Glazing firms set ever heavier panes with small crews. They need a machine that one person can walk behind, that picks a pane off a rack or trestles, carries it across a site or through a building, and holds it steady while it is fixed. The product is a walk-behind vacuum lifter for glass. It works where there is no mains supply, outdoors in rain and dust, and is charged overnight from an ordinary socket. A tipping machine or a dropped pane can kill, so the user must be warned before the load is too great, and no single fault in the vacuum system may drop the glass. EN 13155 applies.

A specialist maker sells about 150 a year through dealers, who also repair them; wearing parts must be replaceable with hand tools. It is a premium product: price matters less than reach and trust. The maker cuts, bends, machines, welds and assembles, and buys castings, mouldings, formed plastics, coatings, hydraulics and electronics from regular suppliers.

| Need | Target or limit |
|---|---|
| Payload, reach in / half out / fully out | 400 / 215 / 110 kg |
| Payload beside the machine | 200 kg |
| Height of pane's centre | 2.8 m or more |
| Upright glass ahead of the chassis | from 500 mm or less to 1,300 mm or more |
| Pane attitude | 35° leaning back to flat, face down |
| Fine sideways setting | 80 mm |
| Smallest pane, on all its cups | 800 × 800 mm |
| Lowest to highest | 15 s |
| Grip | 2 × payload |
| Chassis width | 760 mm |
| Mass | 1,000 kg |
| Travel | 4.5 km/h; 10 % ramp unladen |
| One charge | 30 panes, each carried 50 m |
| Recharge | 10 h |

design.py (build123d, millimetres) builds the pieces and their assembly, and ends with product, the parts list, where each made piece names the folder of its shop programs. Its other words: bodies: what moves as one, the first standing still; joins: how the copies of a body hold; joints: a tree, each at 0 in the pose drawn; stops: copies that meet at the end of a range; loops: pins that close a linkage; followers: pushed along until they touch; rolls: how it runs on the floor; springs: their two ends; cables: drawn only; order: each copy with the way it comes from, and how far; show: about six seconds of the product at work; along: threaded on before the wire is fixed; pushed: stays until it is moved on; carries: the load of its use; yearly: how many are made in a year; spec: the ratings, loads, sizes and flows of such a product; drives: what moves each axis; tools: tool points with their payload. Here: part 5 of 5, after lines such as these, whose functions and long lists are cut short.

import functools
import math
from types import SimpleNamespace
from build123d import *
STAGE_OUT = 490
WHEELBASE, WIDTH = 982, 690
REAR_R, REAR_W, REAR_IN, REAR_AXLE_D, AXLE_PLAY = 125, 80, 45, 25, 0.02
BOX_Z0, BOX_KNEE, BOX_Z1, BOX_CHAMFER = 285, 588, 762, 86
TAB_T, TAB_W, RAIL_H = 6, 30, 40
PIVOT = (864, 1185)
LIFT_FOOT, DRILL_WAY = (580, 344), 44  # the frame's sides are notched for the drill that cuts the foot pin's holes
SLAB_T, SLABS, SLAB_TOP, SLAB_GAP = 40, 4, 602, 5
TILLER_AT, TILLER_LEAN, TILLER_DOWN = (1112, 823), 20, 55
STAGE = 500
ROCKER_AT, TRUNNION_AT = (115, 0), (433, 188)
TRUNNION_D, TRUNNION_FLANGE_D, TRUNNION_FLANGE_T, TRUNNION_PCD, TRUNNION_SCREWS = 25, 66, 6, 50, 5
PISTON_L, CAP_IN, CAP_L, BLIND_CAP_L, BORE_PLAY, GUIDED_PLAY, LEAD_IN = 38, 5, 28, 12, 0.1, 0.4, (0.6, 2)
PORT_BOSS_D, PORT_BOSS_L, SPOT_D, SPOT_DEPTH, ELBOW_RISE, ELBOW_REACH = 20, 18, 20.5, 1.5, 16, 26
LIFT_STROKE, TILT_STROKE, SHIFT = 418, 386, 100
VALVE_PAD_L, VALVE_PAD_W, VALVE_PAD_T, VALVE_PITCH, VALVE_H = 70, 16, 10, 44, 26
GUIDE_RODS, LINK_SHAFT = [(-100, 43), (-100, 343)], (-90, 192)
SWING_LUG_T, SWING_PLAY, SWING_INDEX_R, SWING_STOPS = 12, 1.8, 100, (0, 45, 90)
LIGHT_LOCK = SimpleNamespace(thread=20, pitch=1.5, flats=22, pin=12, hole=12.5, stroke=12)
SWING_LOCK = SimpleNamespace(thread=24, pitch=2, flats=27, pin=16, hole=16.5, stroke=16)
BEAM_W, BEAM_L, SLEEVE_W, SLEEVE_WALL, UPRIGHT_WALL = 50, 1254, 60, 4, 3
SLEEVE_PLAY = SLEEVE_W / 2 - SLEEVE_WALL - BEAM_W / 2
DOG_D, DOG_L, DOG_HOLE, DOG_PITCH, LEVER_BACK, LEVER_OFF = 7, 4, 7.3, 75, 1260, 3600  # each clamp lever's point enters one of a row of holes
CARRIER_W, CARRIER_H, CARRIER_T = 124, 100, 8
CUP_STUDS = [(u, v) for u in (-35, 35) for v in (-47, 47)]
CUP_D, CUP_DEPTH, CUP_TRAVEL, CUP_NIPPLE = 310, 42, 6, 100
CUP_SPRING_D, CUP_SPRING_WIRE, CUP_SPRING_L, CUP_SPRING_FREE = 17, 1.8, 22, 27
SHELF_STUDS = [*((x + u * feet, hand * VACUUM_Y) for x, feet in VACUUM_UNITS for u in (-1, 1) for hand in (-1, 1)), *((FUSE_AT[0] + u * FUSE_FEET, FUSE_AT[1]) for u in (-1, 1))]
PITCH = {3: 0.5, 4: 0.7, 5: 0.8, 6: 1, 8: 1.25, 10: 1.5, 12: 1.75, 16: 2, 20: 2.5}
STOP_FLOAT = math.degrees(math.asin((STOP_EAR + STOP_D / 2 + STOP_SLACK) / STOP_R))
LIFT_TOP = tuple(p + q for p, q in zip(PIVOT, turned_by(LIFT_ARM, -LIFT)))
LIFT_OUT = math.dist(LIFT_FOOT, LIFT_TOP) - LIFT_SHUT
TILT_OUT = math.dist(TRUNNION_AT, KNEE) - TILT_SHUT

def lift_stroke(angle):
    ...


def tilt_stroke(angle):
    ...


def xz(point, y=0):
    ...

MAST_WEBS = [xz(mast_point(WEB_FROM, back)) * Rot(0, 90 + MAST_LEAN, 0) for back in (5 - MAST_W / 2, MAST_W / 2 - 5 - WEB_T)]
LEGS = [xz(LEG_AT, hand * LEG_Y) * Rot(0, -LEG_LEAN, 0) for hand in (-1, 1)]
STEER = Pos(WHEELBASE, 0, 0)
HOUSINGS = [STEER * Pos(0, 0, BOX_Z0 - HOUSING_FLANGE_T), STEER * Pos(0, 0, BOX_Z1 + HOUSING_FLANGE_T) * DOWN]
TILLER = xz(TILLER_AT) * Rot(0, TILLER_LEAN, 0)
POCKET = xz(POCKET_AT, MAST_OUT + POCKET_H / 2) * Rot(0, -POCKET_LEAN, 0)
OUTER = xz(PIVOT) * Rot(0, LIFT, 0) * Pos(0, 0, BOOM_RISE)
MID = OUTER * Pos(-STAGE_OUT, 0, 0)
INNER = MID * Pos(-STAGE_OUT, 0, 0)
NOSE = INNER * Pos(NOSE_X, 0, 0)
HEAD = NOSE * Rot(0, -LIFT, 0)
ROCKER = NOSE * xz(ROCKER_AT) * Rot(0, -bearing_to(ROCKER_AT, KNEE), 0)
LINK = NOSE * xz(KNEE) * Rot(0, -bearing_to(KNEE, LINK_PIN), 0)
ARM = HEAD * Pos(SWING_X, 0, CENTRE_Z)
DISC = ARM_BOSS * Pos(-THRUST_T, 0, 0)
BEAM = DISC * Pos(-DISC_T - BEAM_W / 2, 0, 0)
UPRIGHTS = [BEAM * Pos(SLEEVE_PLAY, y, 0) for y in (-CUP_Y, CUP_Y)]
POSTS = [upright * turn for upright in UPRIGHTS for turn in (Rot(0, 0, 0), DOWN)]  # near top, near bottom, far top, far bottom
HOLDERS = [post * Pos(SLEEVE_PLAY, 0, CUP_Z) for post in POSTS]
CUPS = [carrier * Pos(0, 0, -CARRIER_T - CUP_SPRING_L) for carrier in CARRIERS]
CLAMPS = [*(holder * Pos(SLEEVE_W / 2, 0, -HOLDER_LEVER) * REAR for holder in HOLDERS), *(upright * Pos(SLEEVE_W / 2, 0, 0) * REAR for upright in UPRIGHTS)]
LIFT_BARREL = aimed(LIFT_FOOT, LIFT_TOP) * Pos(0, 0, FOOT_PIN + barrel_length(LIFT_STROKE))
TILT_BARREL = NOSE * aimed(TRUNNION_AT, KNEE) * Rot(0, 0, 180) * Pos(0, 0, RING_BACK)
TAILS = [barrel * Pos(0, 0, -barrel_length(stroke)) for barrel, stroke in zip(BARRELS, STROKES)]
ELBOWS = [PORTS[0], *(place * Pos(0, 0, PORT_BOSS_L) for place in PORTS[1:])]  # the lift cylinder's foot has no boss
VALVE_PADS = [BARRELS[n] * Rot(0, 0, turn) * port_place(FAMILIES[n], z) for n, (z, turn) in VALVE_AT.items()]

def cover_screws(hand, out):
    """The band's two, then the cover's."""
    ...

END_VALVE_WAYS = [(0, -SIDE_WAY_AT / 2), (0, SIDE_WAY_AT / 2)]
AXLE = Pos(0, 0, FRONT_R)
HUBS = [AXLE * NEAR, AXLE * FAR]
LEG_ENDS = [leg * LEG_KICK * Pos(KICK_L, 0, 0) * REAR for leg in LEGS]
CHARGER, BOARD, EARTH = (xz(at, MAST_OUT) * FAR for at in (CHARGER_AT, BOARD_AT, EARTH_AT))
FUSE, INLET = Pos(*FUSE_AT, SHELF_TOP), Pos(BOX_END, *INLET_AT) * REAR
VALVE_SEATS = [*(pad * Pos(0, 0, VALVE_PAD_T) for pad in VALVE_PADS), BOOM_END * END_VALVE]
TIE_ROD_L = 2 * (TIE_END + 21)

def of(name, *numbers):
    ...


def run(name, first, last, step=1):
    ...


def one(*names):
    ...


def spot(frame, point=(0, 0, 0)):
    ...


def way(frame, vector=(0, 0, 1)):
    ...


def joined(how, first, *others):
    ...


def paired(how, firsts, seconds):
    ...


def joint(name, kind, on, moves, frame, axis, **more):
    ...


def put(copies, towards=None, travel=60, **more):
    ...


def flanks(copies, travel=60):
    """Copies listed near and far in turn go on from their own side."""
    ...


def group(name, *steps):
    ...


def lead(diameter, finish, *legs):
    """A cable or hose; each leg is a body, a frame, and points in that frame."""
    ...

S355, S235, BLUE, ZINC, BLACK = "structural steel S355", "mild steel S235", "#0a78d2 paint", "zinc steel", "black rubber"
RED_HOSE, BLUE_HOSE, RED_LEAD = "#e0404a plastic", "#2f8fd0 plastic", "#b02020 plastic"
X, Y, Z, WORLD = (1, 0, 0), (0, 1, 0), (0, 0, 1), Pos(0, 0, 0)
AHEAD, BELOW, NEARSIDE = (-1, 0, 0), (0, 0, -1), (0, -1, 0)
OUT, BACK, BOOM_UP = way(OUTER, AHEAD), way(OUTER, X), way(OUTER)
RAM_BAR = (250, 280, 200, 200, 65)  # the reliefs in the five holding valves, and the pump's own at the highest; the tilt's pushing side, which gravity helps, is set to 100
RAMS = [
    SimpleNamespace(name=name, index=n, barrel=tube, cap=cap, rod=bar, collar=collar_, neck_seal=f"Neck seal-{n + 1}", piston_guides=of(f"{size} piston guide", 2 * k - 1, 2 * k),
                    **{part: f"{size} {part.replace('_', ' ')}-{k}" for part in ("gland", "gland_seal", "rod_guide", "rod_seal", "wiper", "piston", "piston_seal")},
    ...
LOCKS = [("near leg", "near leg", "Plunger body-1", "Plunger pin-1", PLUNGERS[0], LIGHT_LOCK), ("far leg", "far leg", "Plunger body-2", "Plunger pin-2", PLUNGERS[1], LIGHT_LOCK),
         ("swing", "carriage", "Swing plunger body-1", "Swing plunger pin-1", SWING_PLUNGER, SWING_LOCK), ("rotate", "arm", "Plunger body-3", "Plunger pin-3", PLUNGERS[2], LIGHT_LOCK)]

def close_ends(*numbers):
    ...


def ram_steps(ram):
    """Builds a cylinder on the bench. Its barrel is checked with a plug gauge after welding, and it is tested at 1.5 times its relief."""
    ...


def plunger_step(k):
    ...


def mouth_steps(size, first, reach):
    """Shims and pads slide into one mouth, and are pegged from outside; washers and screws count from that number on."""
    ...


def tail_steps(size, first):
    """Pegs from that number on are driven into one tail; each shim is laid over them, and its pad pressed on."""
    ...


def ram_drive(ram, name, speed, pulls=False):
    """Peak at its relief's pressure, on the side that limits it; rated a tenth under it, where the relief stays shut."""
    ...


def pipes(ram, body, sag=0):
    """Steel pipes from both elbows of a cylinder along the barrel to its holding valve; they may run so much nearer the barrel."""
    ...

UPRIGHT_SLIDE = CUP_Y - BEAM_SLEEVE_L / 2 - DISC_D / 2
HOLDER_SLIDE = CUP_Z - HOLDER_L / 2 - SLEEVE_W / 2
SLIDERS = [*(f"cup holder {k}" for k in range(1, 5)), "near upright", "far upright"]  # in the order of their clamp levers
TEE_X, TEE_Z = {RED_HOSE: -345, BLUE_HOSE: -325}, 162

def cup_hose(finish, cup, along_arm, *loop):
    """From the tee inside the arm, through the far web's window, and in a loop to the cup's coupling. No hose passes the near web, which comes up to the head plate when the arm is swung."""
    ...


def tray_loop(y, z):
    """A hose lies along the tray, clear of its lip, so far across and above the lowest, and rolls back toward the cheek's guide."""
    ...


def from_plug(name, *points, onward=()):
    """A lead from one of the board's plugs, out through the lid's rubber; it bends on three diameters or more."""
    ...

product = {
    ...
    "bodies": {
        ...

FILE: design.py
        **{SLIDERS[k - 1]: [f"Cup sleeve-{k}", f"Cup carrier-{k}", f"Weld nut-{k}", *run("Cup spring", 4 * k - 3, 4 * k)] for k in range(1, 5)},
        **{f"clamp lever {k}": [f"Clamp lever-{k}"] for k in range(1, 7)},
        **{f"cup {k}": [f"Cup plate-{k}", f"Cup seal-{k}", *run("Cup screw", 4 * k - 3, 4 * k)] for k in range(1, 5)},
    },
    "joins": [  # All welds are MIG. Pistons, glands and shoulder screws go in with medium threadlocker.
        *joined("weld", "Floor-1", *of("Mast plate", 1, 2), *of("Frame side", 1, 2), *of("Bulkhead", 1, 2)),
        *joined("weld", "Bumper-1", *of("Frame side", 1, 2), *of("Lashing eye", 1, 2)),
        *(join for k in (1, 2) for join in (
            *joined("weld", f"Mast plate-{k}", *of("Mast web", 1, 2), "Mast boss-1", f"Bulkhead-{k}", *one("Tail plate", "Deck", "Front ballast block", "Rear ballast block")),
            *joined("weld", f"Bulkhead-{k}", f"Frame side-{k}", *of("Hood tab", k, k + 2), f"Cover tab-{k}", "Tail plate-1", "Deck-1"),
            [f"Cover rail-{k}", "Tail plate-1", "weld"], *joined("weld", "Deck-1", *run("Cover tab", k + 2, 8, 2)), [f"Leg shelf-{k}", f"Frame side-{k}", "weld"], *joined("weld", f"Leg tube-{k}", f"Leg root-{k}", f"Leg stub-{k}"),
            [f"Tiller lug-{k}", "Tiller foot-1", "weld"], *joined("press", f"Tiller stop-{k}", *of("Tiller lug", 1, 2)), [f"Steering stop-{k}", "Deck-1", "weld"],
            [f"Steering bush-{k}", f"Steering housing-{k}", "press"], [f"Cross pin-{k}", "Steering shaft-1", "press"], [f"Trunnion bush-{k}", "Trunnion ring-1", "press"],
            [f"Bulkhead trim-{k}", f"Bulkhead-{k}", "snap"], [f"Arm trim-{k}", f"Arm web-{k}", "snap"], *joined("snap", f"Mast plate-{k}", *of("Mast trim", k, k + 2)),
            [f"Web trim-{k}", f"Mast web-{k}", "snap"], [f"Tray trim-{k}", "Hose tray-1", "clamp"],
            [f"Cheek-{k}", "Outer tube-1", "weld"], *joined("weld", f"Nose plate-{k}", f"Nose packer-{k}", "Nose tie-1", "Rod lug-1", *of("Nose boss", 1, 2)), [f"Nose packer-{k}", "Inner tube-1", "weld"],
            *joined("press", f"Link-{k}", *of("Link bush", k, k + 2)), *joined("weld", f"Arm web-{k}", *one("Upper arm plate", "Lower arm plate", "Arm front")),
            *joined("weld", f"Beam sleeve-{k}", *of("Upright", 2 * k - 1, 2 * k), f"Weld nut-{4 + k}"), [f"Beam plug-{k}", "Cross beam-1", "press"], [f"Spindle bush-{k}", "Spindle boss-1", "press"])),
        *joined("press", "Battery shelf-1", *run("Shelf stud", 1, len(SHELF_STUDS))),
        ["Deck-1", "Tail plate-1", "weld"], ["Pendant pocket-1", "Mast plate-2", "weld"], ["Pendant-1", "Pendant pocket-1", "rests"], ["Floor grommet-1", "Tail plate-1", "snap"],
        ["Cross pin-1", "Axle block-1", "press"], ["Cross pin-2", "Tiller hub-1", "press"], ["Tiller hub-1", "Tiller foot-1", "weld"],
        ["Spring hinge sleeve-1", "Tiller tube-1", "press"], ["Steering seal-1", "Axle block-1", "press"], *joined("snap", "Case lid-1", *one("Upper cable entry", "Lower cable entry")),
        *joined("weld", "Outer tube-1", "Outer collar-1", "Lifting eye-1"), ["Hose tray-1", "Cheek-1", "weld"], *joined("weld", "Middle collar-1", "Middle tube-1", "Cylinder bracket-1", "Rail block-1"),
        ["Hose rail-1", "Rail block-1", "weld"], *joined("weld", "Inner tube-1", "Nose cap-1", "Rod lug-1"),
        *(join for tube, size, first in (("Middle tube-1", "Wide", 1), ("Inner tube-1", "Narrow", 9)) for k in range(8) for join in joined("press", f"Tail peg-{first + k}", tube, f"{size} pad-{5 + k // 2}")),
        *(join for ram in RAMS for k, seat in zip(ram.ports, (ram.cap, ram.barrel)) if k for join in joined("weld", seat, f"Port boss-{k}")),
        *([ram.neck_seal, ram.piston, "press"] for ram in RAMS), ["Hollow rod-1", "Boom end-1", "weld"], *joined("solder", "Feed tube-1", *one("Boom end", "Feed bush")), ["Feed bush-1", "Hollow rod-1", "solder"],  # silver solder
        *(join for ram in RAMS for join in joined("weld", ram.barrel, *filter(None, (ram.cap, ram.pad, ram.collar)))), ["Lift rod-1", "Lift eye-1", "weld"], ["Tilt rod-1", "Tilt eye-1", "weld"],
        *(join for name, seats in (("Long bush", one("Mast boss", "Foot cap", "Lift eye")), ("Tilt bush", ["Tilt eye-1", *of("Nose boss", 1, 2)]))
          for k, seat in enumerate(seats) for join in joined("press", seat, *of(name, 2 * k + 1, 2 * k + 2))),
        *paired("press", run("Short bush", 1, 4), 2 * one("Near carriage side", "Far carriage side")), *paired("press", of("Swing bush", 1, 2), one("Upper arm plate", "Lower arm plate")),
        *joined("weld", "Carriage web-1", *one("Near carriage side", "Far carriage side", "Upper swing lug", "Lower swing lug")),
        *joined("weld", "Arm front-1", *one("Upper arm plate", "Lower arm plate", "Spindle boss")), *joined("weld", "Index disc-1", "Spindle-1", "Cross beam-1"), ["Spindle-1", "Cross beam-1", "weld"],
        *(join for k in range(1, 5) for join in (*joined("weld", f"Cup sleeve-{k}", f"Cup carrier-{k}", f"Weld nut-{k}"), [f"Upright plug-{k}", f"Upright-{k}", "press"])),
    ],
    "joints": [
        joint("lift", "hinge", "frame", "outer boom", xz(PIVOT), Y),  # the lift stroke gives it 31 degrees under level to 56 over
        joint("first stage", "slide", "outer boom", "middle boom", MID, AHEAD, range=[-STAGE_OUT, STAGE - STAGE_OUT]),
        joint("second stage", "slide", "middle boom", "inner boom", INNER, AHEAD, range=[-STAGE_OUT, STAGE - STAGE_OUT]),
        joint("tilt", "hinge", "inner boom", "head", NOSE, Y),  # the tilt stroke gives it 43 degrees back and 98 forward, with the boom level
        joint("shift", "slide", "head", "carriage", HEAD * xz(GUIDE_RODS[0]), Y, range=[-SHIFT / 2, SHIFT / 2]),
        joint("swing", "hinge", "carriage", "arm", ARM, Z, range=[0, SWING_STOPS[-1]], after={"swing lock": SWING_LOCK.stroke}, holds_by=["Swing plunger pin-1", "Upper arm plate-1"]),
        joint("rotate", "hinge", "arm", "cup frame", DISC, X, range=[-180, 180], after={"rotate lock": LIGHT_LOCK.stroke}, holds_by=["Plunger pin-3", "Index disc-1"]),
        joint("stop peg", "hinge", "cup frame", "stop peg", DISC, X, range=[-STOP_FLOAT, STOP_FLOAT]),
        *(joint(f"{side} drive", "hinge", "frame", f"{side} wheel", AXLE, Y) for side in ("near", "far")),
        joint("steer", "hinge", "frame", "steering", STEER * Pos(0, 0, BOX_Z0), Z, range=[-90, 90]),
        *(joint(f"{side} rear", "hinge", "steering", f"{side} rear wheel", xz((WHEELBASE, REAR_R)), Y) for side in ("near", "far")),
        joint("tiller", "hinge", "steering", "tiller", xz(TILLER_AT), Y, range=[0, TILLER_DOWN], holds_by=one("Spring hinge arbor", "Spring hinge sleeve")),
        joint("lift foot", "hinge", "frame", "lift barrel", xz(LIFT_FOOT), Y),
        joint("lift stroke", "slide", "lift barrel", "lift rod", LIFT_BARREL, Z, range=[-LIFT_OUT, LIFT_STROKE - LIFT_OUT]),
        joint("trunnion", "hinge", "inner boom", "tilt barrel", NOSE * xz(TRUNNION_AT), Y),
        joint("tilt stroke", "slide", "tilt barrel", "tilt rod", TILT_BARREL, Z, range=[-TILT_OUT, TILT_STROKE - TILT_OUT]),
        joint("rockers", "hinge", "inner boom", "rockers", ROCKER, Y),
        *(joint(f"{side} knee", "hinge", "rockers", f"{side} link", LINK, Y) for side in ("near", "far")),

        *(item for k, side in enumerate(("near", "far")) for item in (
            joint(f"{side} leg", "hinge", "frame", f"{side} leg", LEGS[k], (0, 0, 2 * k - 1), range=[0, 90], after={f"{side} leg lock": LIGHT_LOCK.stroke}, holds_by=[f"Plunger pin-{k + 1}", f"Leg shelf-{k + 1}"]),
            joint(f"{side} leg wheel", "hinge", f"{side} leg", f"{side} leg wheel", LEG_ENDS[k], Z))),
        *(joint(f"{name} lock", "slide", on, f"lock pin {k + 1}", place, Z, range=[0, lock.stroke], holds_by=[body, bolt]) for k, (name, on, body, bolt, place, lock) in enumerate(LOCKS)),
        *(joint(SLIDERS[4 + k], "slide", "cup frame", SLIDERS[4 + k], place, (0, 2 * k - 1, 0), range=[-UPRIGHT_SLIDE, 0], after={f"clamp {5 + k}": LEVER_BACK}, holds_by=[f"Clamp lever-{5 + k}", "Cross beam-1"])
          for k, place in enumerate(UPRIGHTS)),
        *(joint(SLIDERS[k], "slide", SLIDERS[4 + k // 2], SLIDERS[k], place, Z, range=[-HOLDER_SLIDE, 0], after={f"clamp {k + 1}": LEVER_BACK}, holds_by=[f"Clamp lever-{k + 1}", f"Upright-{k + 1}"])
          for k, place in enumerate(HOLDERS)),
        *(joint(f"clamp {k + 1}", "screw", SLIDERS[k], f"clamp lever {k + 1}", place, Z, range=[0, LEVER_OFF], pitch=PITCH[10], comes_out=True) for k, place in enumerate(CLAMPS)),
        *(joint(f"cup {k + 1}", "slide", SLIDERS[k], f"cup {k + 1}", CUPS[k], Z, range=[0, CUP_TRAVEL]) for k in range(4)),
    ],
    "loops": [
        {"between": ["lift rod", "outer boom"], "at": spot(xz(LIFT_TOP)), "axis": Y},
        {"between": ["tilt rod", "rockers"], "at": spot(LINK), "axis": Y},
        *({"between": [f"{side} link", "head"], "at": spot(HEAD * xz(LINK_SHAFT)), "axis": Y} for side in ("near", "far")),
    ],
    "followers": [{"joint": "stop peg", "between": ["Stop peg-1", "Arm front-1"], "pushed": True}],
    "stops": [
        *({"joint": name, "at": at, "between": [ram.piston, end]} for ram, name, shut, open_ in (
            (RAMS[0], "lift stroke", -LIFT_OUT, LIFT_STROKE - LIFT_OUT), (RAMS[1], "tilt stroke", -TILT_OUT, TILT_STROKE - TILT_OUT), (RAMS[2], "first stage", -STAGE_OUT, STAGE - STAGE_OUT),
            (RAMS[3], "second stage", -STAGE_OUT, STAGE - STAGE_OUT), (RAMS[4], "shift", SHIFT / 2, -SHIFT / 2)) for at, end in ((shut, ram.cap), (open_, ram.gland))),
        *({"joint": "steer", "at": at, "between": ["Tiller foot-1", f"Steering stop-{k}"]} for k, at in ((1, -90), (2, 90))),
        *({"joint": "tiller", "at": at, "between": ["Tiller tube-1", f"Tiller stop-{k}"]} for k, at in ((1, 0), (2, TILLER_DOWN))),
        *({"joint": "swing", "at": at, "between": ["Lower arm plate-1", "Carriage web-1"]} for at in (0, SWING_STOPS[-1])),
        *({"joint": f"{side} leg", "at": at, "between": [f"Leg root-{k}", f"Frame side-{k}"]} for k, side in ((1, "near"), (2, "far")) for at in (0, 90)),
        *({"joint": f"{name} lock", "at": at, "between": [bolt, body]} for name, _, body, bolt, _, lock in LOCKS for at in (0, lock.stroke)),
        *({"joint": name, "at": hand * at, "between": ["Index disc-1", "Stop peg-1"]} for name, at in (("rotate", 180), ("stop peg", STOP_FLOAT)) for hand in (-1, 1)),
        *({"joint": SLIDERS[k], "at": 0, "between": [copy, f"Stop screw-{k + 1}"]} for k, copy in enumerate((*run("Cup sleeve", 1, 4), *of("Beam sleeve", 1, 2)))),
        *({"joint": SLIDERS[3 + k], "at": -UPRIGHT_SLIDE, "between": [f"Beam sleeve-{k}", "Index disc-1"]} for k in (1, 2)),
        *({"joint": SLIDERS[k - 1], "at": -HOLDER_SLIDE, "between": [f"Cup sleeve-{k}", f"Beam sleeve-{(k + 1) // 2}"]} for k in range(1, 5)),
        *({"joint": f"cup {k}", "at": at, "between": [copy, f"Cup carrier-{k}"]} for k in range(1, 5) for at, copy in ((0, f"Cup screw-{4 * k}"), (CUP_TRAVEL, f"Cup plate-{k}"))),
    ],
    "springs": [{"copy": f"Cup spring-{4 * k + n + 1}", "from": [f"cup {k + 1}", spot(CUPS[k], (*at, 0))], "to": [SLIDERS[k], spot(CUPS[k], (*at, CUP_SPRING_L))]} for k in range(4) for n, at in enumerate(CUP_STUDS)],
    # The pump gives 4.8 l/min, and is slowed for the shift. Each cylinder's holding valve is its brake.
    # The wheels have their peak forward only: toward the rear, the inverter keeps each to 140 N m, so that the laden machine doesn't tip.
    "drives": [
        ram_drive(RAMS[0], "lift stroke", 34), ram_drive(RAMS[1], "tilt stroke", 34, pulls=True), ram_drive(RAMS[2], "first stage", 64, pulls=True), ram_drive(RAMS[3], "second stage", 64, pulls=True),
        ram_drive(RAMS[4], "shift", 50, pulls=True),
        *({"joint": f"{side} drive", "by": ["Transaxle-1", f"Half shaft-{k}"], "rated": 85, "peak": 300, "speed": 390, "brake": True} for k, side in ((1, "near"), (2, "far"))),
    ],
    # Load chart: 400 kg with the boom in, 215 half out, 110 fully out; 200 with the arm swung to the side and the support legs out.
    "tools": [{"on": "Cross beam-1", "at": spot(BEAM, (2 * SLEEVE_PLAY - SLEEVE_W / 2 - CARRIER_T - CUP_SPRING_L - CUP_DEPTH, 0, 0)), "payload_kg": 400}],
    "carries": [{"on": run("Cup plate", 1, 4), "newtons": 1080}],  # 110 kg, the load chart's rating at this reach
    "rolls": {"along": AHEAD, "wheels": [["near drive", "Tyre-1"], ["far drive", "Tyre-2"], ["near rear", "Rear wheel-1"], ["far rear", "Rear wheel-2"]]},
    "spec": {"grams": 900000, "volts": 24, "size": [2980, 1460, 2300], "loads": [{"in": ram.barrel, "bar": RAM_BAR[ram.index]} for ram in RAMS],
             "flows": [{"of": "oil", "bar": RAM_BAR[0], "in": spot(ELBOWS[0], (ELBOW_REACH - 6, 0, ELBOW_RISE)), "out": spot(TAILS[0], (0, 0, CAP_IN + 20)), "bore": 5}]},
    # Supply: two 12 V 90 Ah batteries in series, 24 V, with the fuse box beside their terminals. A thin lead is a sheathed cable with all the cores of its unit.
    # Mains: fused inlet in the tail to the charger, whose output has the second 15 A fuse; the inlet's earth has a screw of its own in the frame, on bare metal.
    # Power rail, 150 A fuse, emergency isolator, main contactor, 25 mm2: traction inverter (150 A; motor 50 A, its brake and encoder on the inverter's own plug) and pump controller (120 A).
    # Control rail, 15 A fuse and key switch, ahead of the isolator so that a stop keeps the vacuum: battery gauge and logic board, with 5 V from its own regulator.
    # The board fuses each branch: vacuum A and B (3 A each), valve coils (5 A), diverter (2 A), pendant and contactor (2 A), lamp and load cell (0.5 A), controller (0.5 A).
    # Without the controller: each vacuum switch runs its pump (1.7 A); the grip key, or both release keys together, throw the bistable vacuum valves (0.3 A); the buzzer in the deck's lamp sounds from a reserve unless it is held off.
    # Controller outputs: six valve coils and the diverter (0.8 A each), contactor coil (0.5 A, through the pendant's stop button), lamp.
    # Controller inputs: the pendant's motion keys on RS-485, load cell, both vacuum switches and their fuses. The tiller head's throttle and belly button go to the inverter.
    "cables": [
        lead(10, BLACK, ("frame", WORLD, (254, 122, 410), (285, 122, 448), (395, 122, 448), (426, 122, 410))),
        lead(10, RED_LEAD, ("frame", WORLD, (254, -122, 410), (262, -130, 462), (308, -152, 472), (332, -158, 428))),
        lead(10, RED_LEAD, ("frame", WORLD, (348, -158, 428), (378, -152, 495), (480, -135, 600), (580, -135, 648), (730, -135, 672), (860, -135, 690), (900, -95, 712))),
        lead(10, BLACK, ("frame", WORLD, (426, -122, 410), (450, -142, 500), (520, -150, 630), (730, -150, 660), (900, -152, 660), (965, -102, 640))),
        lead(10, BLACK, ("frame", WORLD, (430, -126, 410), (458, -160, 495), (525, -163, 620), (620, -163, 645), (688, -158, 630), (700, -150, 580))),
        lead(6, BLACK, ("frame", WORLD, (422, -118, 410), (412, -114, 452), (368, -110, 462), (348, -108, 428))),
        lead(10, RED_LEAD, ("frame", WORLD, (885, -75, 712), (909, -130, 683), (887, -162, 668), (858, -165, 658), (820, -134, 650))),
        lead(10, RED_LEAD, ("frame", WORLD, (796, -134, 650), (815, -172, 630), (920, -165, 625), (965, -102, 672))),
        lead(10, RED_LEAD, ("frame", WORLD, (796, -134, 650), (766, -144, 645), (729, -138, 637), (708, -125, 613), (700, -120, 580))),
        lead(16, "#e07820 plastic", ("frame", WORLD, (965, -102, 705), (915, -140, 700), (830, -125, 700), (730, -110, 690), (600, -105, 675), (480, -110, 570), (300, -100, 520), (175, -105, 440), (135, -105, 375), (118, -105, 360))),
        lead(8, BLACK, ("frame", INLET, (0, 0, -36), (0, 0, -75)), ("frame", WORLD, (1000, 135, 642), (968, 96, 645))),
        lead(3, "#78b428 plastic", ("frame", INLET, (-8, 0, -36), (-30, -8, -58)), ("frame", WORLD, (1030, 122, 730), (1013, 75, 739)), ("frame", EARTH, (-32, 0, 4), (-16, 0, 2.8))),
        lead(6, BLACK, ("frame", WORLD, (968, 96, 690), (945, 135, 688), (880, 152, 678), (730, 154, 670), (560, 150, 622), (398, 130, 538), (380, 40, 513), (374, -60, 510), (356, -128, 472), (340, -138, 428))),
        lead(6, BLACK, ("frame", WORLD, (340, -124, 428), (372, -122, 495), (480, -122, 590), (580, -122, 640), (730, -122, 664), (805, -125, 683), (835, -107, 693), (846, -95, 712))),
        lead(4, BLACK, ("frame", WORLD, (840, -95, 712), (822, -108, 702), (760, -112, 694), (730, -108, 692), (712, -96, 700), (708, -92, 728))),
        from_plug("SUPPLY", (856, 132, 627), (865, 159, 660), (871, 122, 717), (868, 80, 724), (866, 45, 735), (854, -38, 742), (896, -59, 708), (885, -65, 667), (857, -82, 667), (848, -93, 712)),
        from_plug("CONTACTOR", (888, 128, 627), (889, 143, 648), (885, 112, 712), (875, 80, 733), (858, 45, 736), (852, -40, 737), (842, -69, 726), (822, -82, 702), (808, -90, 675)),
        from_plug("DRIVES", (831, 147, 700), (840, 145, 735), (842, 86, 734), (841, 45, 727), (843, -38, 724), (863, -61, 719), (887, -74, 701), (925, -78, 697), (953, -82, 692)),
        from_plug("DRIVES", (826, 145, 699), (830, 146, 730), (837, 88, 741), (837, 45, 734), (837, -40, 734), (826, -68, 722), (780, -92, 690), (730, -100, 660), (700, -105, 610), (695, -115, 580)),
        from_plug("VALVES", (818, 148, 624), (791, 170, 630), (723, 151, 642), (695, 135, 590), (665, 143, 420), (676, 143, 298)),
        from_plug("VACUUM_A", (791, 138, 626), (770, 151, 639), (726, 117, 662), (560, 105, 630), (400, 100, 560), (350, 20, 520), (344, -28, 479)),
        from_plug("VACUUM_B", (899, 127, 624), (877, 152, 634), (730, 119, 668), (560, 115, 625), (400, 110, 545), (344, 62, 479)),
        from_plug("PUMP_A", (776, 137, 625), (756, 149, 631), (712, 126, 643), (560, 98, 610), (350, 100, 535), (275, 10, 520), (265, -40, 487)),
        from_plug("PUMP_B", (913, 130, 625), (885, 159, 643), (730, 135, 679), (560, 128, 635), (350, 110, 540), (265, 45, 487)),
        from_plug("LOAD_CELL", (867, 148, 700), (876, 145, 734), (883, 84, 730), (884, 45, 734), (888, 12, 715), (893, 0, 640), (912, -2, 341), (897, 0, 283), (907, -1, 269), (934, 0, 266)),
        from_plug("LAMP", (781, 134, 692), (761, 142, 690), (723, 111, 684), (712, 93, 701), (708, 92, 728)),
        from_plug("PENDANT", (895, 158, 691), (858, 166, 696), (836, 125, 706), (859, 97, 736), (868, 96, 762), (868, 96, 795), (846, 110, 817), (804, 124, 801), (749, 122, 784), (711, 118, 849), (735, 112, 950), (790, 108, 985), (837, 105, 893), (818, 92, 847), (802, 85, 840), (773, 75, 851)),
        # the diverter's lead turns round ahead of the tray and is strapped to the hoses, so that it rolls with them
        from_plug("DIVERTER", (871, 139, 626), (848, 155, 647), (730, 111, 687), (690, 94, 689), (670, 28, 707), (753, -28, 789), (802, -27, 960), (789, -19, 1045), (768, -46, 1100), onward=[
            ("outer boom", OUTER, (-72, -102, -112), (-90, -105, -59), (-120, -92, -21), (-180, -76, -26), (-370, -74, -24), (-440, -67, -14), (-460, -72, -19), (-468, -86, -31), (-460, -100, -43), (-440, -105, -47), *tray_loop(7, 29), (-322, -77, 20), (-600, -84, -6)),
            ("middle boom", MID, (-565, -90, -1), (-785, -87, -2)),
            ("inner boom", NOSE, (380, -78, 20), (260, -100, 90), (210, -102, 102), (188, -102, 84))]),
        # the tiller's cable lies in a bow over the deck, which it takes up when the tiller is steered and pulled down
        lead(8, BLACK, ("frame", WORLD, (940, -80, 690), (885, -72, 695), (852, -62, 724), (852, 0, 730), (860, 64, 729), (867, 86, 742), (868, 88, 762), (868, 88, 795), (884, 104, 824), (925, 142, 815), (980, 146, 800), (1020, 100, 810)), ("tiller", TILLER, (-76, 38, 22), (-54, 8, 52), (-25, 0, 62), (0, 0, 100), (0, 0, 150))),
        # vacuum, in each circuit: pump to valve set, valve set to reservoir, to its gauge, and to the sleeve that takes both circuits up the mast and along the boom
        *(lead(d, finish, ("frame", WORLD, *((x, hand * y, z) for x, y, z in points), *onward)) for finish, hand in ((RED_HOSE, -1), (BLUE_HOSE, 1)) for d, points, onward in (
            (8, [(265, 64, 487), (280, 66, 522), (320, 66, 520), (338, 64, 479)], []), (8, [(350, 64, 479), (365, 60, 560), (392, 52, 645), (424, 48, 668), (445, 45, 633)], []),
            (6, [(358, 78, 425), (386, 94, 470), (490, 95, 640), (730, 106, 698), (765, 108, 704), (785, 102, 714), (790, 92, 726)], []),
            (9, [(366, 20, 428), (388, 10, 470), (390, 6, 590), (420, 5, 655)], [(480, 18 + 5 * hand, 668), (545, 62 + 4 * hand, 665)]))),
        lead(18, BLACK, ("frame", WORLD, (545, 62, 665), (610, 60, 672), (667, 37, 716), (734, 18, 794), (788, 25, 935), (743, -18, 1026), (747, -54, 1060)),
             ("outer boom", OUTER, (-66, -91, -182), (-25, -93, -95), (-63, -86, -38), (-174, -82, -44), (-370, -81, -49), (-569, -62, -78))),
        # oil: pump to valve bank and back; bank to the lift cylinder, to both stages, and to the diverter, which chooses tilt or shift
        *(lead(14, BLACK, ("frame", WORLD, (x - 14, -81, 420), (x, -50, 420), (x, 50, 420), (x - 12, 100, 400), (port, 140, 345), (port, 143, 298))) for x, port in ((680, 564), (698, 620))),
        *(lead(12, BLACK, ("frame", WORLD, (535, 120 + k * 30, 220), (519, 100 + k * 30, 300), (519, 80 + k * 16, 430)), ("lift barrel", VALVE_PADS[0], (8 - k * 24, 50 + k * 6, 22), (8 - k * 24, 17, 22))) for k in (0, 1)),
        lead(16, BLACK, ("frame", WORLD, (660, 110, 298), (655, 80, 600), (675, 25, 700), (750, 10, 790), (825, 10, 1000), (876, 10, 1075), (930, 10, 1115)),
             ("outer boom", OUTER, (150, 20, -105), (235, 20, -20), (220, 20, 85), (135, 20, 150), (20, 25, 163), (-150, 50, 120), (-290, 55, 102), (-335, 95, 112), (-240, 115, 150), (-150, 104, 100), (-135, 104, -40), (-215, 104, -160)),
             ("middle boom", MID, (110, 104, -200), (-60, 104, -182), (-190, 104, -128), (-290, 142, -72), (-430, 146, -62), (-495, 144, -62))),
        *(lead(11, BLACK, ("frame", WORLD, (680 - y, 110, 298), (662 - y, 84, 450), (646 - y, 66, 570), (632, 46, 632), (682, y / 3, 695), (762, y, 790), (822, y / 2, 990), (872, y / 2 - 4, 1045), (930, y - 4, 1050), (1040, y - 4, 1023), (1118, y - 4, 1080)),
               ("outer boom", OUTER, (244, y, -78), (246, y / 2, -25)), ("outer boom", VALVE_SEATS[4], (0, way_y, VALVE_H + 30), (0, way_y, VALVE_H))) for y, (_, way_y) in zip((-20, 20), END_VALVE_WAYS)),
        lead(21, BLACK, ("frame", WORLD, (640, 110, 298), (640, 75, 590), (660, 18, 715), (741, -18, 791), (784, -2, 939), (763, -21, 1019), (764, -46, 1059)),
             ("outer boom", OUTER, (-56, -86, -143), (-67, -90, -91), (-106, -87, -60), (-195, -83, -64), (-362, -82, -70), (-569, -82, -80))),
        *(lead(d, BLACK, ("outer boom", OUTER, (-569, *start), *tray_loop(y, z), (-322, y - 89, 38 - z), (-600, y - 98, 10 - z)),
               ("middle boom", MID, (-565, y - 101, 18 - z), (-785, y - 100, 14 - z)), ("inner boom", NOSE, *end)) for d, y, z, start, end in (
            (14, -7, 0, (-116, -88), [(380, -106, 4), (280, -106, 0)]), (14, 7, 0, (-101, -88), [(380, -96, -16), (280, -106, -32)]), (18, 0, 16, (-110, -70), [(400, -112, -22)]))),
        lead(18, BLACK, ("inner boom", NOSE, (280, -106, 32), (330, -102, 62), (410, -90, 82), (490, -78, 135)), ("tilt barrel", VALVE_PADS[1], (30, 55, -5), (5, 17, 20))),
        lead(26, "#4a4a4a plastic", ("inner boom", NOSE, (180, -102, -50), (130, -98, -84), (40, -88, -86)), ("head", HEAD, (-60, -86, -66), (-140, -84, -58)), ("carriage", HEAD, (-222, -78, -44), (-246, -58, 6), (-233, -28, 43))),
        *pipes(RAMS[0], "lift barrel", 4), *pipes(RAMS[1], "tilt barrel"), *pipes(RAMS[3], "middle boom"), *pipes(RAMS[4], "carriage"),
        # vacuum: under the nose and across under the head, into the arm's open end beside the swing pin, and in loops to the cups, each circuit to a diagonal pair
        *(lead(9, finish, ("inner boom", NOSE, (400, y - 5, -22), (285, y - 3, -80), (165, y, -108), (50, y, -104)), ("head", HEAD, (-70, y + 10, -92), (-185 - apart, y + 90, -78), (-245 - apart, 80 + apart, 0)),
               ("arm", HEAD, (-215, 95 + apart, 110), (-208, 82 + apart, 150 + apart), (-208, 48, 165 + apart), (-220, 14 - apart, 165 + apart), (-260, -2 * apart, TEE_Z + apart / 2),
                (TEE_X[finish] + 35, -1.5 * apart, TEE_Z), (TEE_X[finish], 0, TEE_Z))) for finish, y, apart in ((RED_HOSE, -112, 11), (BLUE_HOSE, -102, 0))),
        cup_hose(RED_HOSE, 2, [(-357, 62, 174), (-372, 82, 152), (-395, 75, 115)], (-430, 25, 70), (-455, -150, -33), (-393, -220, -166), (-310, -260, -193), (-279, -300, -124), (-341, -380, -63), (-444, -480, -47), (-505, -555, -90)),
        cup_hose(RED_HOSE, 3, [(-345, 60, 179)], (-300, 95, 240), (-200, 130, 290), (-194, 140, 379), (-272, 170, 420), (-380, 260, 370), (-450, 420, 330), (-505, 545, 440)),
        cup_hose(BLUE_HOSE, 1, [(-314, 58, 186), (-317, 72, 212), (-322, 74, 255), (-328, 58, 315), (-362, 10, 358), (-412, -48, 325), (-418, -135, 250)], (-375, -250, 200), (-393, -400, 195), (-425, -500, 262), (-500, -520, 400)),
        cup_hose(BLUE_HOSE, 4, [(-325, 60, 179)], (-390, 95, 110), (-396, 130, -55), (-338, 200, -196), (-252, 260, -231), (-188, 320, -167), (-270, 400, -87), (-414, 480, -72), (-505, 550, -100)),
    ],
    "order": [
        # the frame is welded
        put("Floor-1"), put("Mast plate-1", Z), put("Mast boss-1", NEARSIDE, 120), put([*of("Mast web", 1, 2), *one("Front ballast block", "Rear ballast block")], Y, 90), put("Mast plate-2", Y), put(of("Bulkhead", 1, 2), X, 30), put("Tail plate-1", X, 420),
        *flanks(of("Frame side", 1, 2)), put("Bumper-1", AHEAD), put(of("Lashing eye", 1, 2), AHEAD), put("Deck-1", X, 460), *flanks(run("Hood tab", 1, 4)), *flanks(run("Cover tab", 1, 8)), *flanks(of("Cover rail", 1, 2)),
        *flanks(of("Leg shelf", 1, 2)), put("Pendant pocket-1", Y), put(of("Steering stop", 1, 2), Z, 20),
        *flanks(of("Long bush", 1, 2), 35), *flanks(run("Mast trim", 1, 4), 20), put(of("Bulkhead trim", 1, 2), AHEAD, 20),
        put("Web trim-1", way(MAST_WEBS[0], BELOW), 20), put("Web trim-2", way(MAST_WEBS[1]), 20),
        # wheels, steering and legs
        put(["Transaxle-1", *of("Half shaft", 1, 2)], BELOW, 320), *flanks(run("Axle bolt", 1, 8), 30),
        *(put([f"Rim-{k + 1}", f"Tyre-{k + 1}"], way(hub), 90) for k, hub in enumerate(HUBS)), *flanks(run("Wheel bolt", 1, 8), 30),
        *(step for k, place in enumerate(HOUSINGS) for step in (
            group(f"steering bearing {k + 1}", put(f"Steering housing-{k + 1}"), put(f"Steering bush-{k + 1}", way(place), 25)),
            put(f"@steering bearing {k + 1}", way(place, BELOW), 30), put(run("Housing screw", k + 1, 8, 2), way(place, BELOW), 20))),
        put("Floor grommet-1", BELOW, 20),
        group("steering column", put("Axle block-1"), put("Steering shaft-1", Z, 100), put("Cross pin-1", Y, 70), put("Rear axle-1", Y, 170), put("Axle set screw-1", AHEAD, 25),
              put(one("Thrust bearing base", "Thrust bearing top"), Z, 580), put("Steering seal-1", Z, 575), put("Load cell-1", Z, 570)),
        put("@steering column", BELOW, 700), *flanks(of("Rear wheel", 1, 2), 100), *close_ends(7, 8),
        group("tiller foot", put("Tiller foot-1"), put("Tiller hub-1", Z, 30), put(of("Tiller lug", 1, 2), Z, 30), put(of("Tiller stop", 1, 2), Y, 70)), put("@tiller foot", Z, 50), put("Cross pin-2", Y, 70),
        group("tiller", put("Tiller tube-1"), put(one("Spring hinge sleeve", "Spring hinge arbor"), Y, 50), put(one("Tiller head", "Tiller grips", "Throttle wings", "Belly button"), way(TILLER), 60), *flanks(of("Tiller screw", 1, 2), 25)),
        put("@tiller", way(TILLER), 90), *flanks(of("Hinge screw", 1, 2), 25),
        *(step for k, leg in enumerate(LEGS, 1) for step in (
            group(f"leg {k}", put(f"Leg root-{k}"), put(f"Leg tube-{k}", way(leg, BELOW), 20), put(f"Leg stub-{k}", way(LEG_ENDS[k - 1]), 20), put(f"Leg wheel-{k}", way(LEG_ENDS[k - 1]), 20),
                  put(f"Leg wheel screw-{k}", way(LEG_ENDS[k - 1]), 50), plunger_step(k)),
            put(f"@leg {k}", way(leg, BELOW), 30), *(put(f"Leg {name}-{k}", way(leg, BELOW), 10) for name in ("shim", "washer")), put(f"Leg pivot screw-{k}", way(leg, BELOW), 40), put(f"Leg lock nut-{k}", way(leg), 15),
            put(f"Nut keeper-{k}", way(leg), 15), put(f"Nut keeper screw-{k}", way(leg), 20))),
        # ballast, before any weight goes on the boom
        *(put(f"Ballast slab-{k + 1}", path=[[0, 0, RAIL_H + 3], [0, (2 * (k % 2) - 1) * 220, 0]]) for k in range(2 * SLABS)), put(of("Tie rod", 1, 2), NEARSIDE, TIE_ROD_L + 20), *flanks(run("Tie nut", 1, 4), 25),
        # lift cylinder, supply, hydraulics, vacuum and electrics
        *(step for ram in RAMS for step in ram_steps(ram)),
        put("@lift cylinder", AHEAD, 150), put("Foot pin-1", NEARSIDE, 110), *close_ends(5, 6),
        *(put(unit, path=[[-50, 0, 0], [0, 0, 600]]) for unit in one("Hydraulic power unit", "Valve bank")), put(run("Unit bolt", 1, 4), BELOW, 30),
        group("shelf", put("Battery shelf-1"), put(run("Shelf stud", 1, len(SHELF_STUDS)), BELOW, 25)),
        put("Battery-2", path=[[-60, 0, 0], [0, 0, 300]]), put("Battery-1", Z, 300), put("@shelf", path=[[0, 0, 25], [-40, 0, 0], [0, 0, 200]]), put(run("Shelf rod", 1, 4), Z, 260),
        put(run("Shelf nut", 5, 8), BELOW, 20), put(run("Shelf nut", 1, 4), Z, 25), *(put(of(name, 1, 2), Z, 30) for name in ("Vacuum pump", "Vacuum valve", "Vacuum reservoir")),
        put("Fuse box-1", Z, 30), put(run("Stud nut", 1, len(SHELF_STUDS)), Z, 15), *(put(copy, Y, 130) for copy in one("Earth lock washer", "Earth lug", "Earth screw")),
        put("Emergency isolator-1", path=[[0, 0, -45], [0, -180, 0]]), put("Isolator knob-1", Z, 20), put([*of("Vacuum gauge", 1, 2), *one("Vacuum lamp", "Key switch", "Battery gauge", "Cable gland")], Z, 55),
        put(one("Lamp nut", "Battery gauge nut"), path=[[0, 0, -30], [-60, 0, 0]]), put("Key switch nut-1", path=[[0, 0, -45], [0, -170, 0]]), *(put(f"Gauge nut-{k}", path=[[0, 0, -32], [0, (2 * k - 3) * 170, 0]]) for k in (1, 2)),
        put(one("Traction inverter", "Main contactor"), NEARSIDE, 200), put(run("Unit screw", 1, 4), NEARSIDE, 200), put(one("Charger", "Board case"), Y, 200), put([*of("Unit screw", 5, 6), *run("Board standoff", 1, 6)], Y, 200),
        put("Logic board-1", Y, 200), put([*of("Board screw", 1, 2), *run("Lid post", 1, 4)], Y, 200),
        group("lid", put("Case lid-1"), put(one("Upper cable entry", "Lower cable entry"), Y, 10)), put("@lid", Y, 160), put(run("Lid screw", 1, 4), Y, 160),
        put("Mains inlet-1", X, 45), put("Inlet nut-1", path=[[-32, 0, 0], [0, 90, 0]]), put(one("Pendant", "Pendant stop button"), way(POCKET), 62),
        # boom
        group("outer boom", put("Outer tube-1"), put("Outer collar-1", OUT, 100), *flanks(of("Cheek", 1, 2)), put("Lifting eye-1", BOOM_UP), put("Hose tray-1", NEARSIDE), put("Tray trim-1", OUT, 15), put("Tray trim-2", BACK, 15),
              put("Hose block-1", way(OUTER, BELOW)), put(of("Hose block screw", 1, 2), way(OUTER, BELOW)), put("Hose guide-1", NEARSIDE), put("Guide screw-1", NEARSIDE)),
        put("@outer boom", Z, 120), put(of("Pivot pin", 1, 2), Y, 150), *close_ends(1, 2, 3, 4), put("Keeper screw-1", NEARSIDE, 20),
        group("middle boom", put("Middle tube-1"), put("Middle collar-1", OUT, 70), put("Cylinder bracket-1", OUT, 30), put("Rail block-1", NEARSIDE), put("Hose rail-1", NEARSIDE),
              put("@first stage cylinder", BACK, 680), *flanks(of("Flange peg", 1, 2), 25), *tail_steps("Wide", 1), put("Hose guide-2", NEARSIDE), put("Guide screw-2", NEARSIDE)),
        put("@middle boom", OUT, 920), put(of("End shim", 1, 2), BACK, 30), *flanks(run("End screw", 1, 4), 35), put("Flanged holding valve-1", BACK, 20), put(of("Valve screw", 9, 10), BACK, 40),
        *mouth_steps("Wide", 1, -70),
        group("inner boom", put("Inner tube-1"), put("Nose cap-1", OUT, 20), *flanks(of("Nose packer", 1, 2)), *flanks(of("Nose plate", 1, 2)), put("Nose tie-1", BOOM_UP, 120), put(of("Nose boss", 1, 2), Y, 140),
              put("Rod lug-1", way(OUTER, BELOW)), *flanks(run("Tilt bush", 3, 6), 35), *tail_steps("Narrow", 9)),
        put("@inner boom", OUT, 390), *mouth_steps("Narrow", 5, 70), group("second stage drive", put("@second stage cylinder"), put("Rod washer-1", OUT, 60), put("Rod sleeve-1", OUT, 60)),
        put("@second stage drive", Y, 80), put(of("Flange screw", 1, 2), OUT, 30), put("Rod washer-2", OUT, 35), put("Rod nut-1", OUT, 30),
        # tilt linkage and head
        put("@tilt cylinder", BOOM_UP, 120), *flanks(of("Trunnion pin", 1, 2), 35), *flanks(run("Trunnion screw", 1, 2 * TRUNNION_SCREWS), 20), put(of("Rocker shaft", 1, 2), Y, 160),
        *(group(f"link {k}", put(f"Link-{k}"), put(of("Link bush", k, k + 2), Y, 20)) for k in (1, 2)), *flanks(["@link 1", "@link 2"], 30), *flanks(of("Rocker", 1, 2), 20), *close_ends(9, 10, 11, 12),
        put("Diverter stand-1", NEARSIDE), put("Diverter valve-1", NEARSIDE), put(of("Diverter screw", 1, 2), NEARSIDE, 80),
        put(of("Tilt shaft", 1, 2), Y, 240), *flanks(run("Shaft spacer", 1, 4), 115), put("Near head plate-1", NEARSIDE, 20), put(of("Head shaft", 1, 2), Y, 20), *close_ends(13, 15, 17, 19),
        group("carriage", put("Carriage web-1"), put(one("Upper swing lug", "Lower swing lug"), AHEAD), *flanks(one("Near carriage side", "Far carriage side")), *flanks(run("Short bush", 1, 4), 20)),
        put("@carriage", Y, 240), put("Far head plate-1", Y, 20), *close_ends(14, 16, 18, 20),
        # swing arm and cup frame
        group("spindle", put("Index disc-1"), put("Spindle-1", X, 20), put("Cross beam-1", AHEAD), put("Stop peg-1", X, 20), put("Peg washer-9", AHEAD, 10), put("Peg screw-9", AHEAD, 20)),
        group("arm", put("Arm front-1"), put("Spindle boss-1", X, 20), put(of("Arm web", 1, 2), X), put("Upper arm plate-1", Z), put("Lower arm plate-1", BELOW), put("Swing bush-1", Z, 15), put("Swing bush-2", BELOW, 15),
              put("Spindle bush-1", AHEAD, 30), put("Spindle bush-2", X, 40), put("Spindle thrust washer-1", AHEAD, 10), put("@spindle", AHEAD, 130),
              put("Back thrust washer-1", X, 220), put("Spindle washer-1", X, 220), put("Spindle nut-1", X, 220), plunger_step(4), *flanks(of("Arm trim", 1, 2), 15)),
        put("@arm", AHEAD, 180), put(of("Swing thrust washer", 1, 2), NEARSIDE, 90), put("Swing pin-1", Z, 150), *close_ends(21, 22), plunger_step(3),
        put("@shift cylinder", AHEAD, 80), put(of("Flange screw", 3, 4), NEARSIDE, 26), put("Rod nut-2", Y, 30),
        *(step for k in (1, 2) for step in (
            group(f"upright {k}", put(f"Beam sleeve-{k}"), put(f"Upright-{2 * k - 1}", Z), put(f"Upright-{2 * k}", BELOW), put(f"Weld nut-{4 + k}", X)), put(f"@upright {k}", (0, 2 * k - 3, 0), 100), put(f"Clamp lever-{4 + k}", X, 20))),
        *flanks(of("Beam plug", 1, 2), 20), put(of("Stop screw", 5, 6), X, 15),
        *(step for k in range(1, 5) for step in (
            group(f"cup holder {k}", put(f"Cup sleeve-{k}"), put(f"Cup carrier-{k}", AHEAD), put(f"Weld nut-{k}", X), put(run("Cup screw", 4 * k - 3, 4 * k), X), put(run("Cup spring", 4 * k - 3, 4 * k), AHEAD),
                  put([f"Cup plate-{k}", f"Cup seal-{k}"], AHEAD)),
            put(f"@cup holder {k}", way(POSTS[k - 1]), 150), put(f"Clamp lever-{k}", X, 20), put(f"Upright plug-{k}", way(POSTS[k - 1]), 20), put(f"Stop screw-{k}", X, 15))),
        # hood and covers
        put("Hood-1", AHEAD, 1000), *flanks(of("Hood washer", 1, 2), 20), *flanks(of("Hood screw", 1, 2), 20), *flanks(one("Near band", "Far band", "Near cover", "Far cover"), 30),
        *(put(f"Cover screw-{2 * n + k}", way(place), 20) for k, hand in ((1, -1), (2, 1)) for n, place in enumerate(cover_screws(hand, 0))),
    ],
    "show": [
        {"move": {"first stage": -STAGE_OUT, "second stage": -STAGE_OUT, "lift stroke": lift_stroke(-20), "tilt stroke": tilt_stroke(20), "tiller": 25}, "seconds": 1.2},
        {"move": {"roll": 600}, "seconds": 1},
        {"move": {"lift stroke": lift_stroke(45), "tilt stroke": tilt_stroke(-45), "first stage": 0, "second stage": 0, "tiller": 0, "rotate lock": LIGHT_LOCK.stroke}, "seconds": 1.6},
        {"move": {"rotate": 90, "shift": 45}, "seconds": 1},
        {"move": {"lift stroke": 0, "tilt stroke": tilt_stroke(-90), "shift": -45, "rotate": 0, "swing lock": SWING_LOCK.stroke}, "seconds": 1.4},
        {"move": {"tilt stroke": 0, "shift": 0}, "seconds": 0.8},
        {"move": {"swing": 90, "steer": 45}, "seconds": 1},
    ],
}
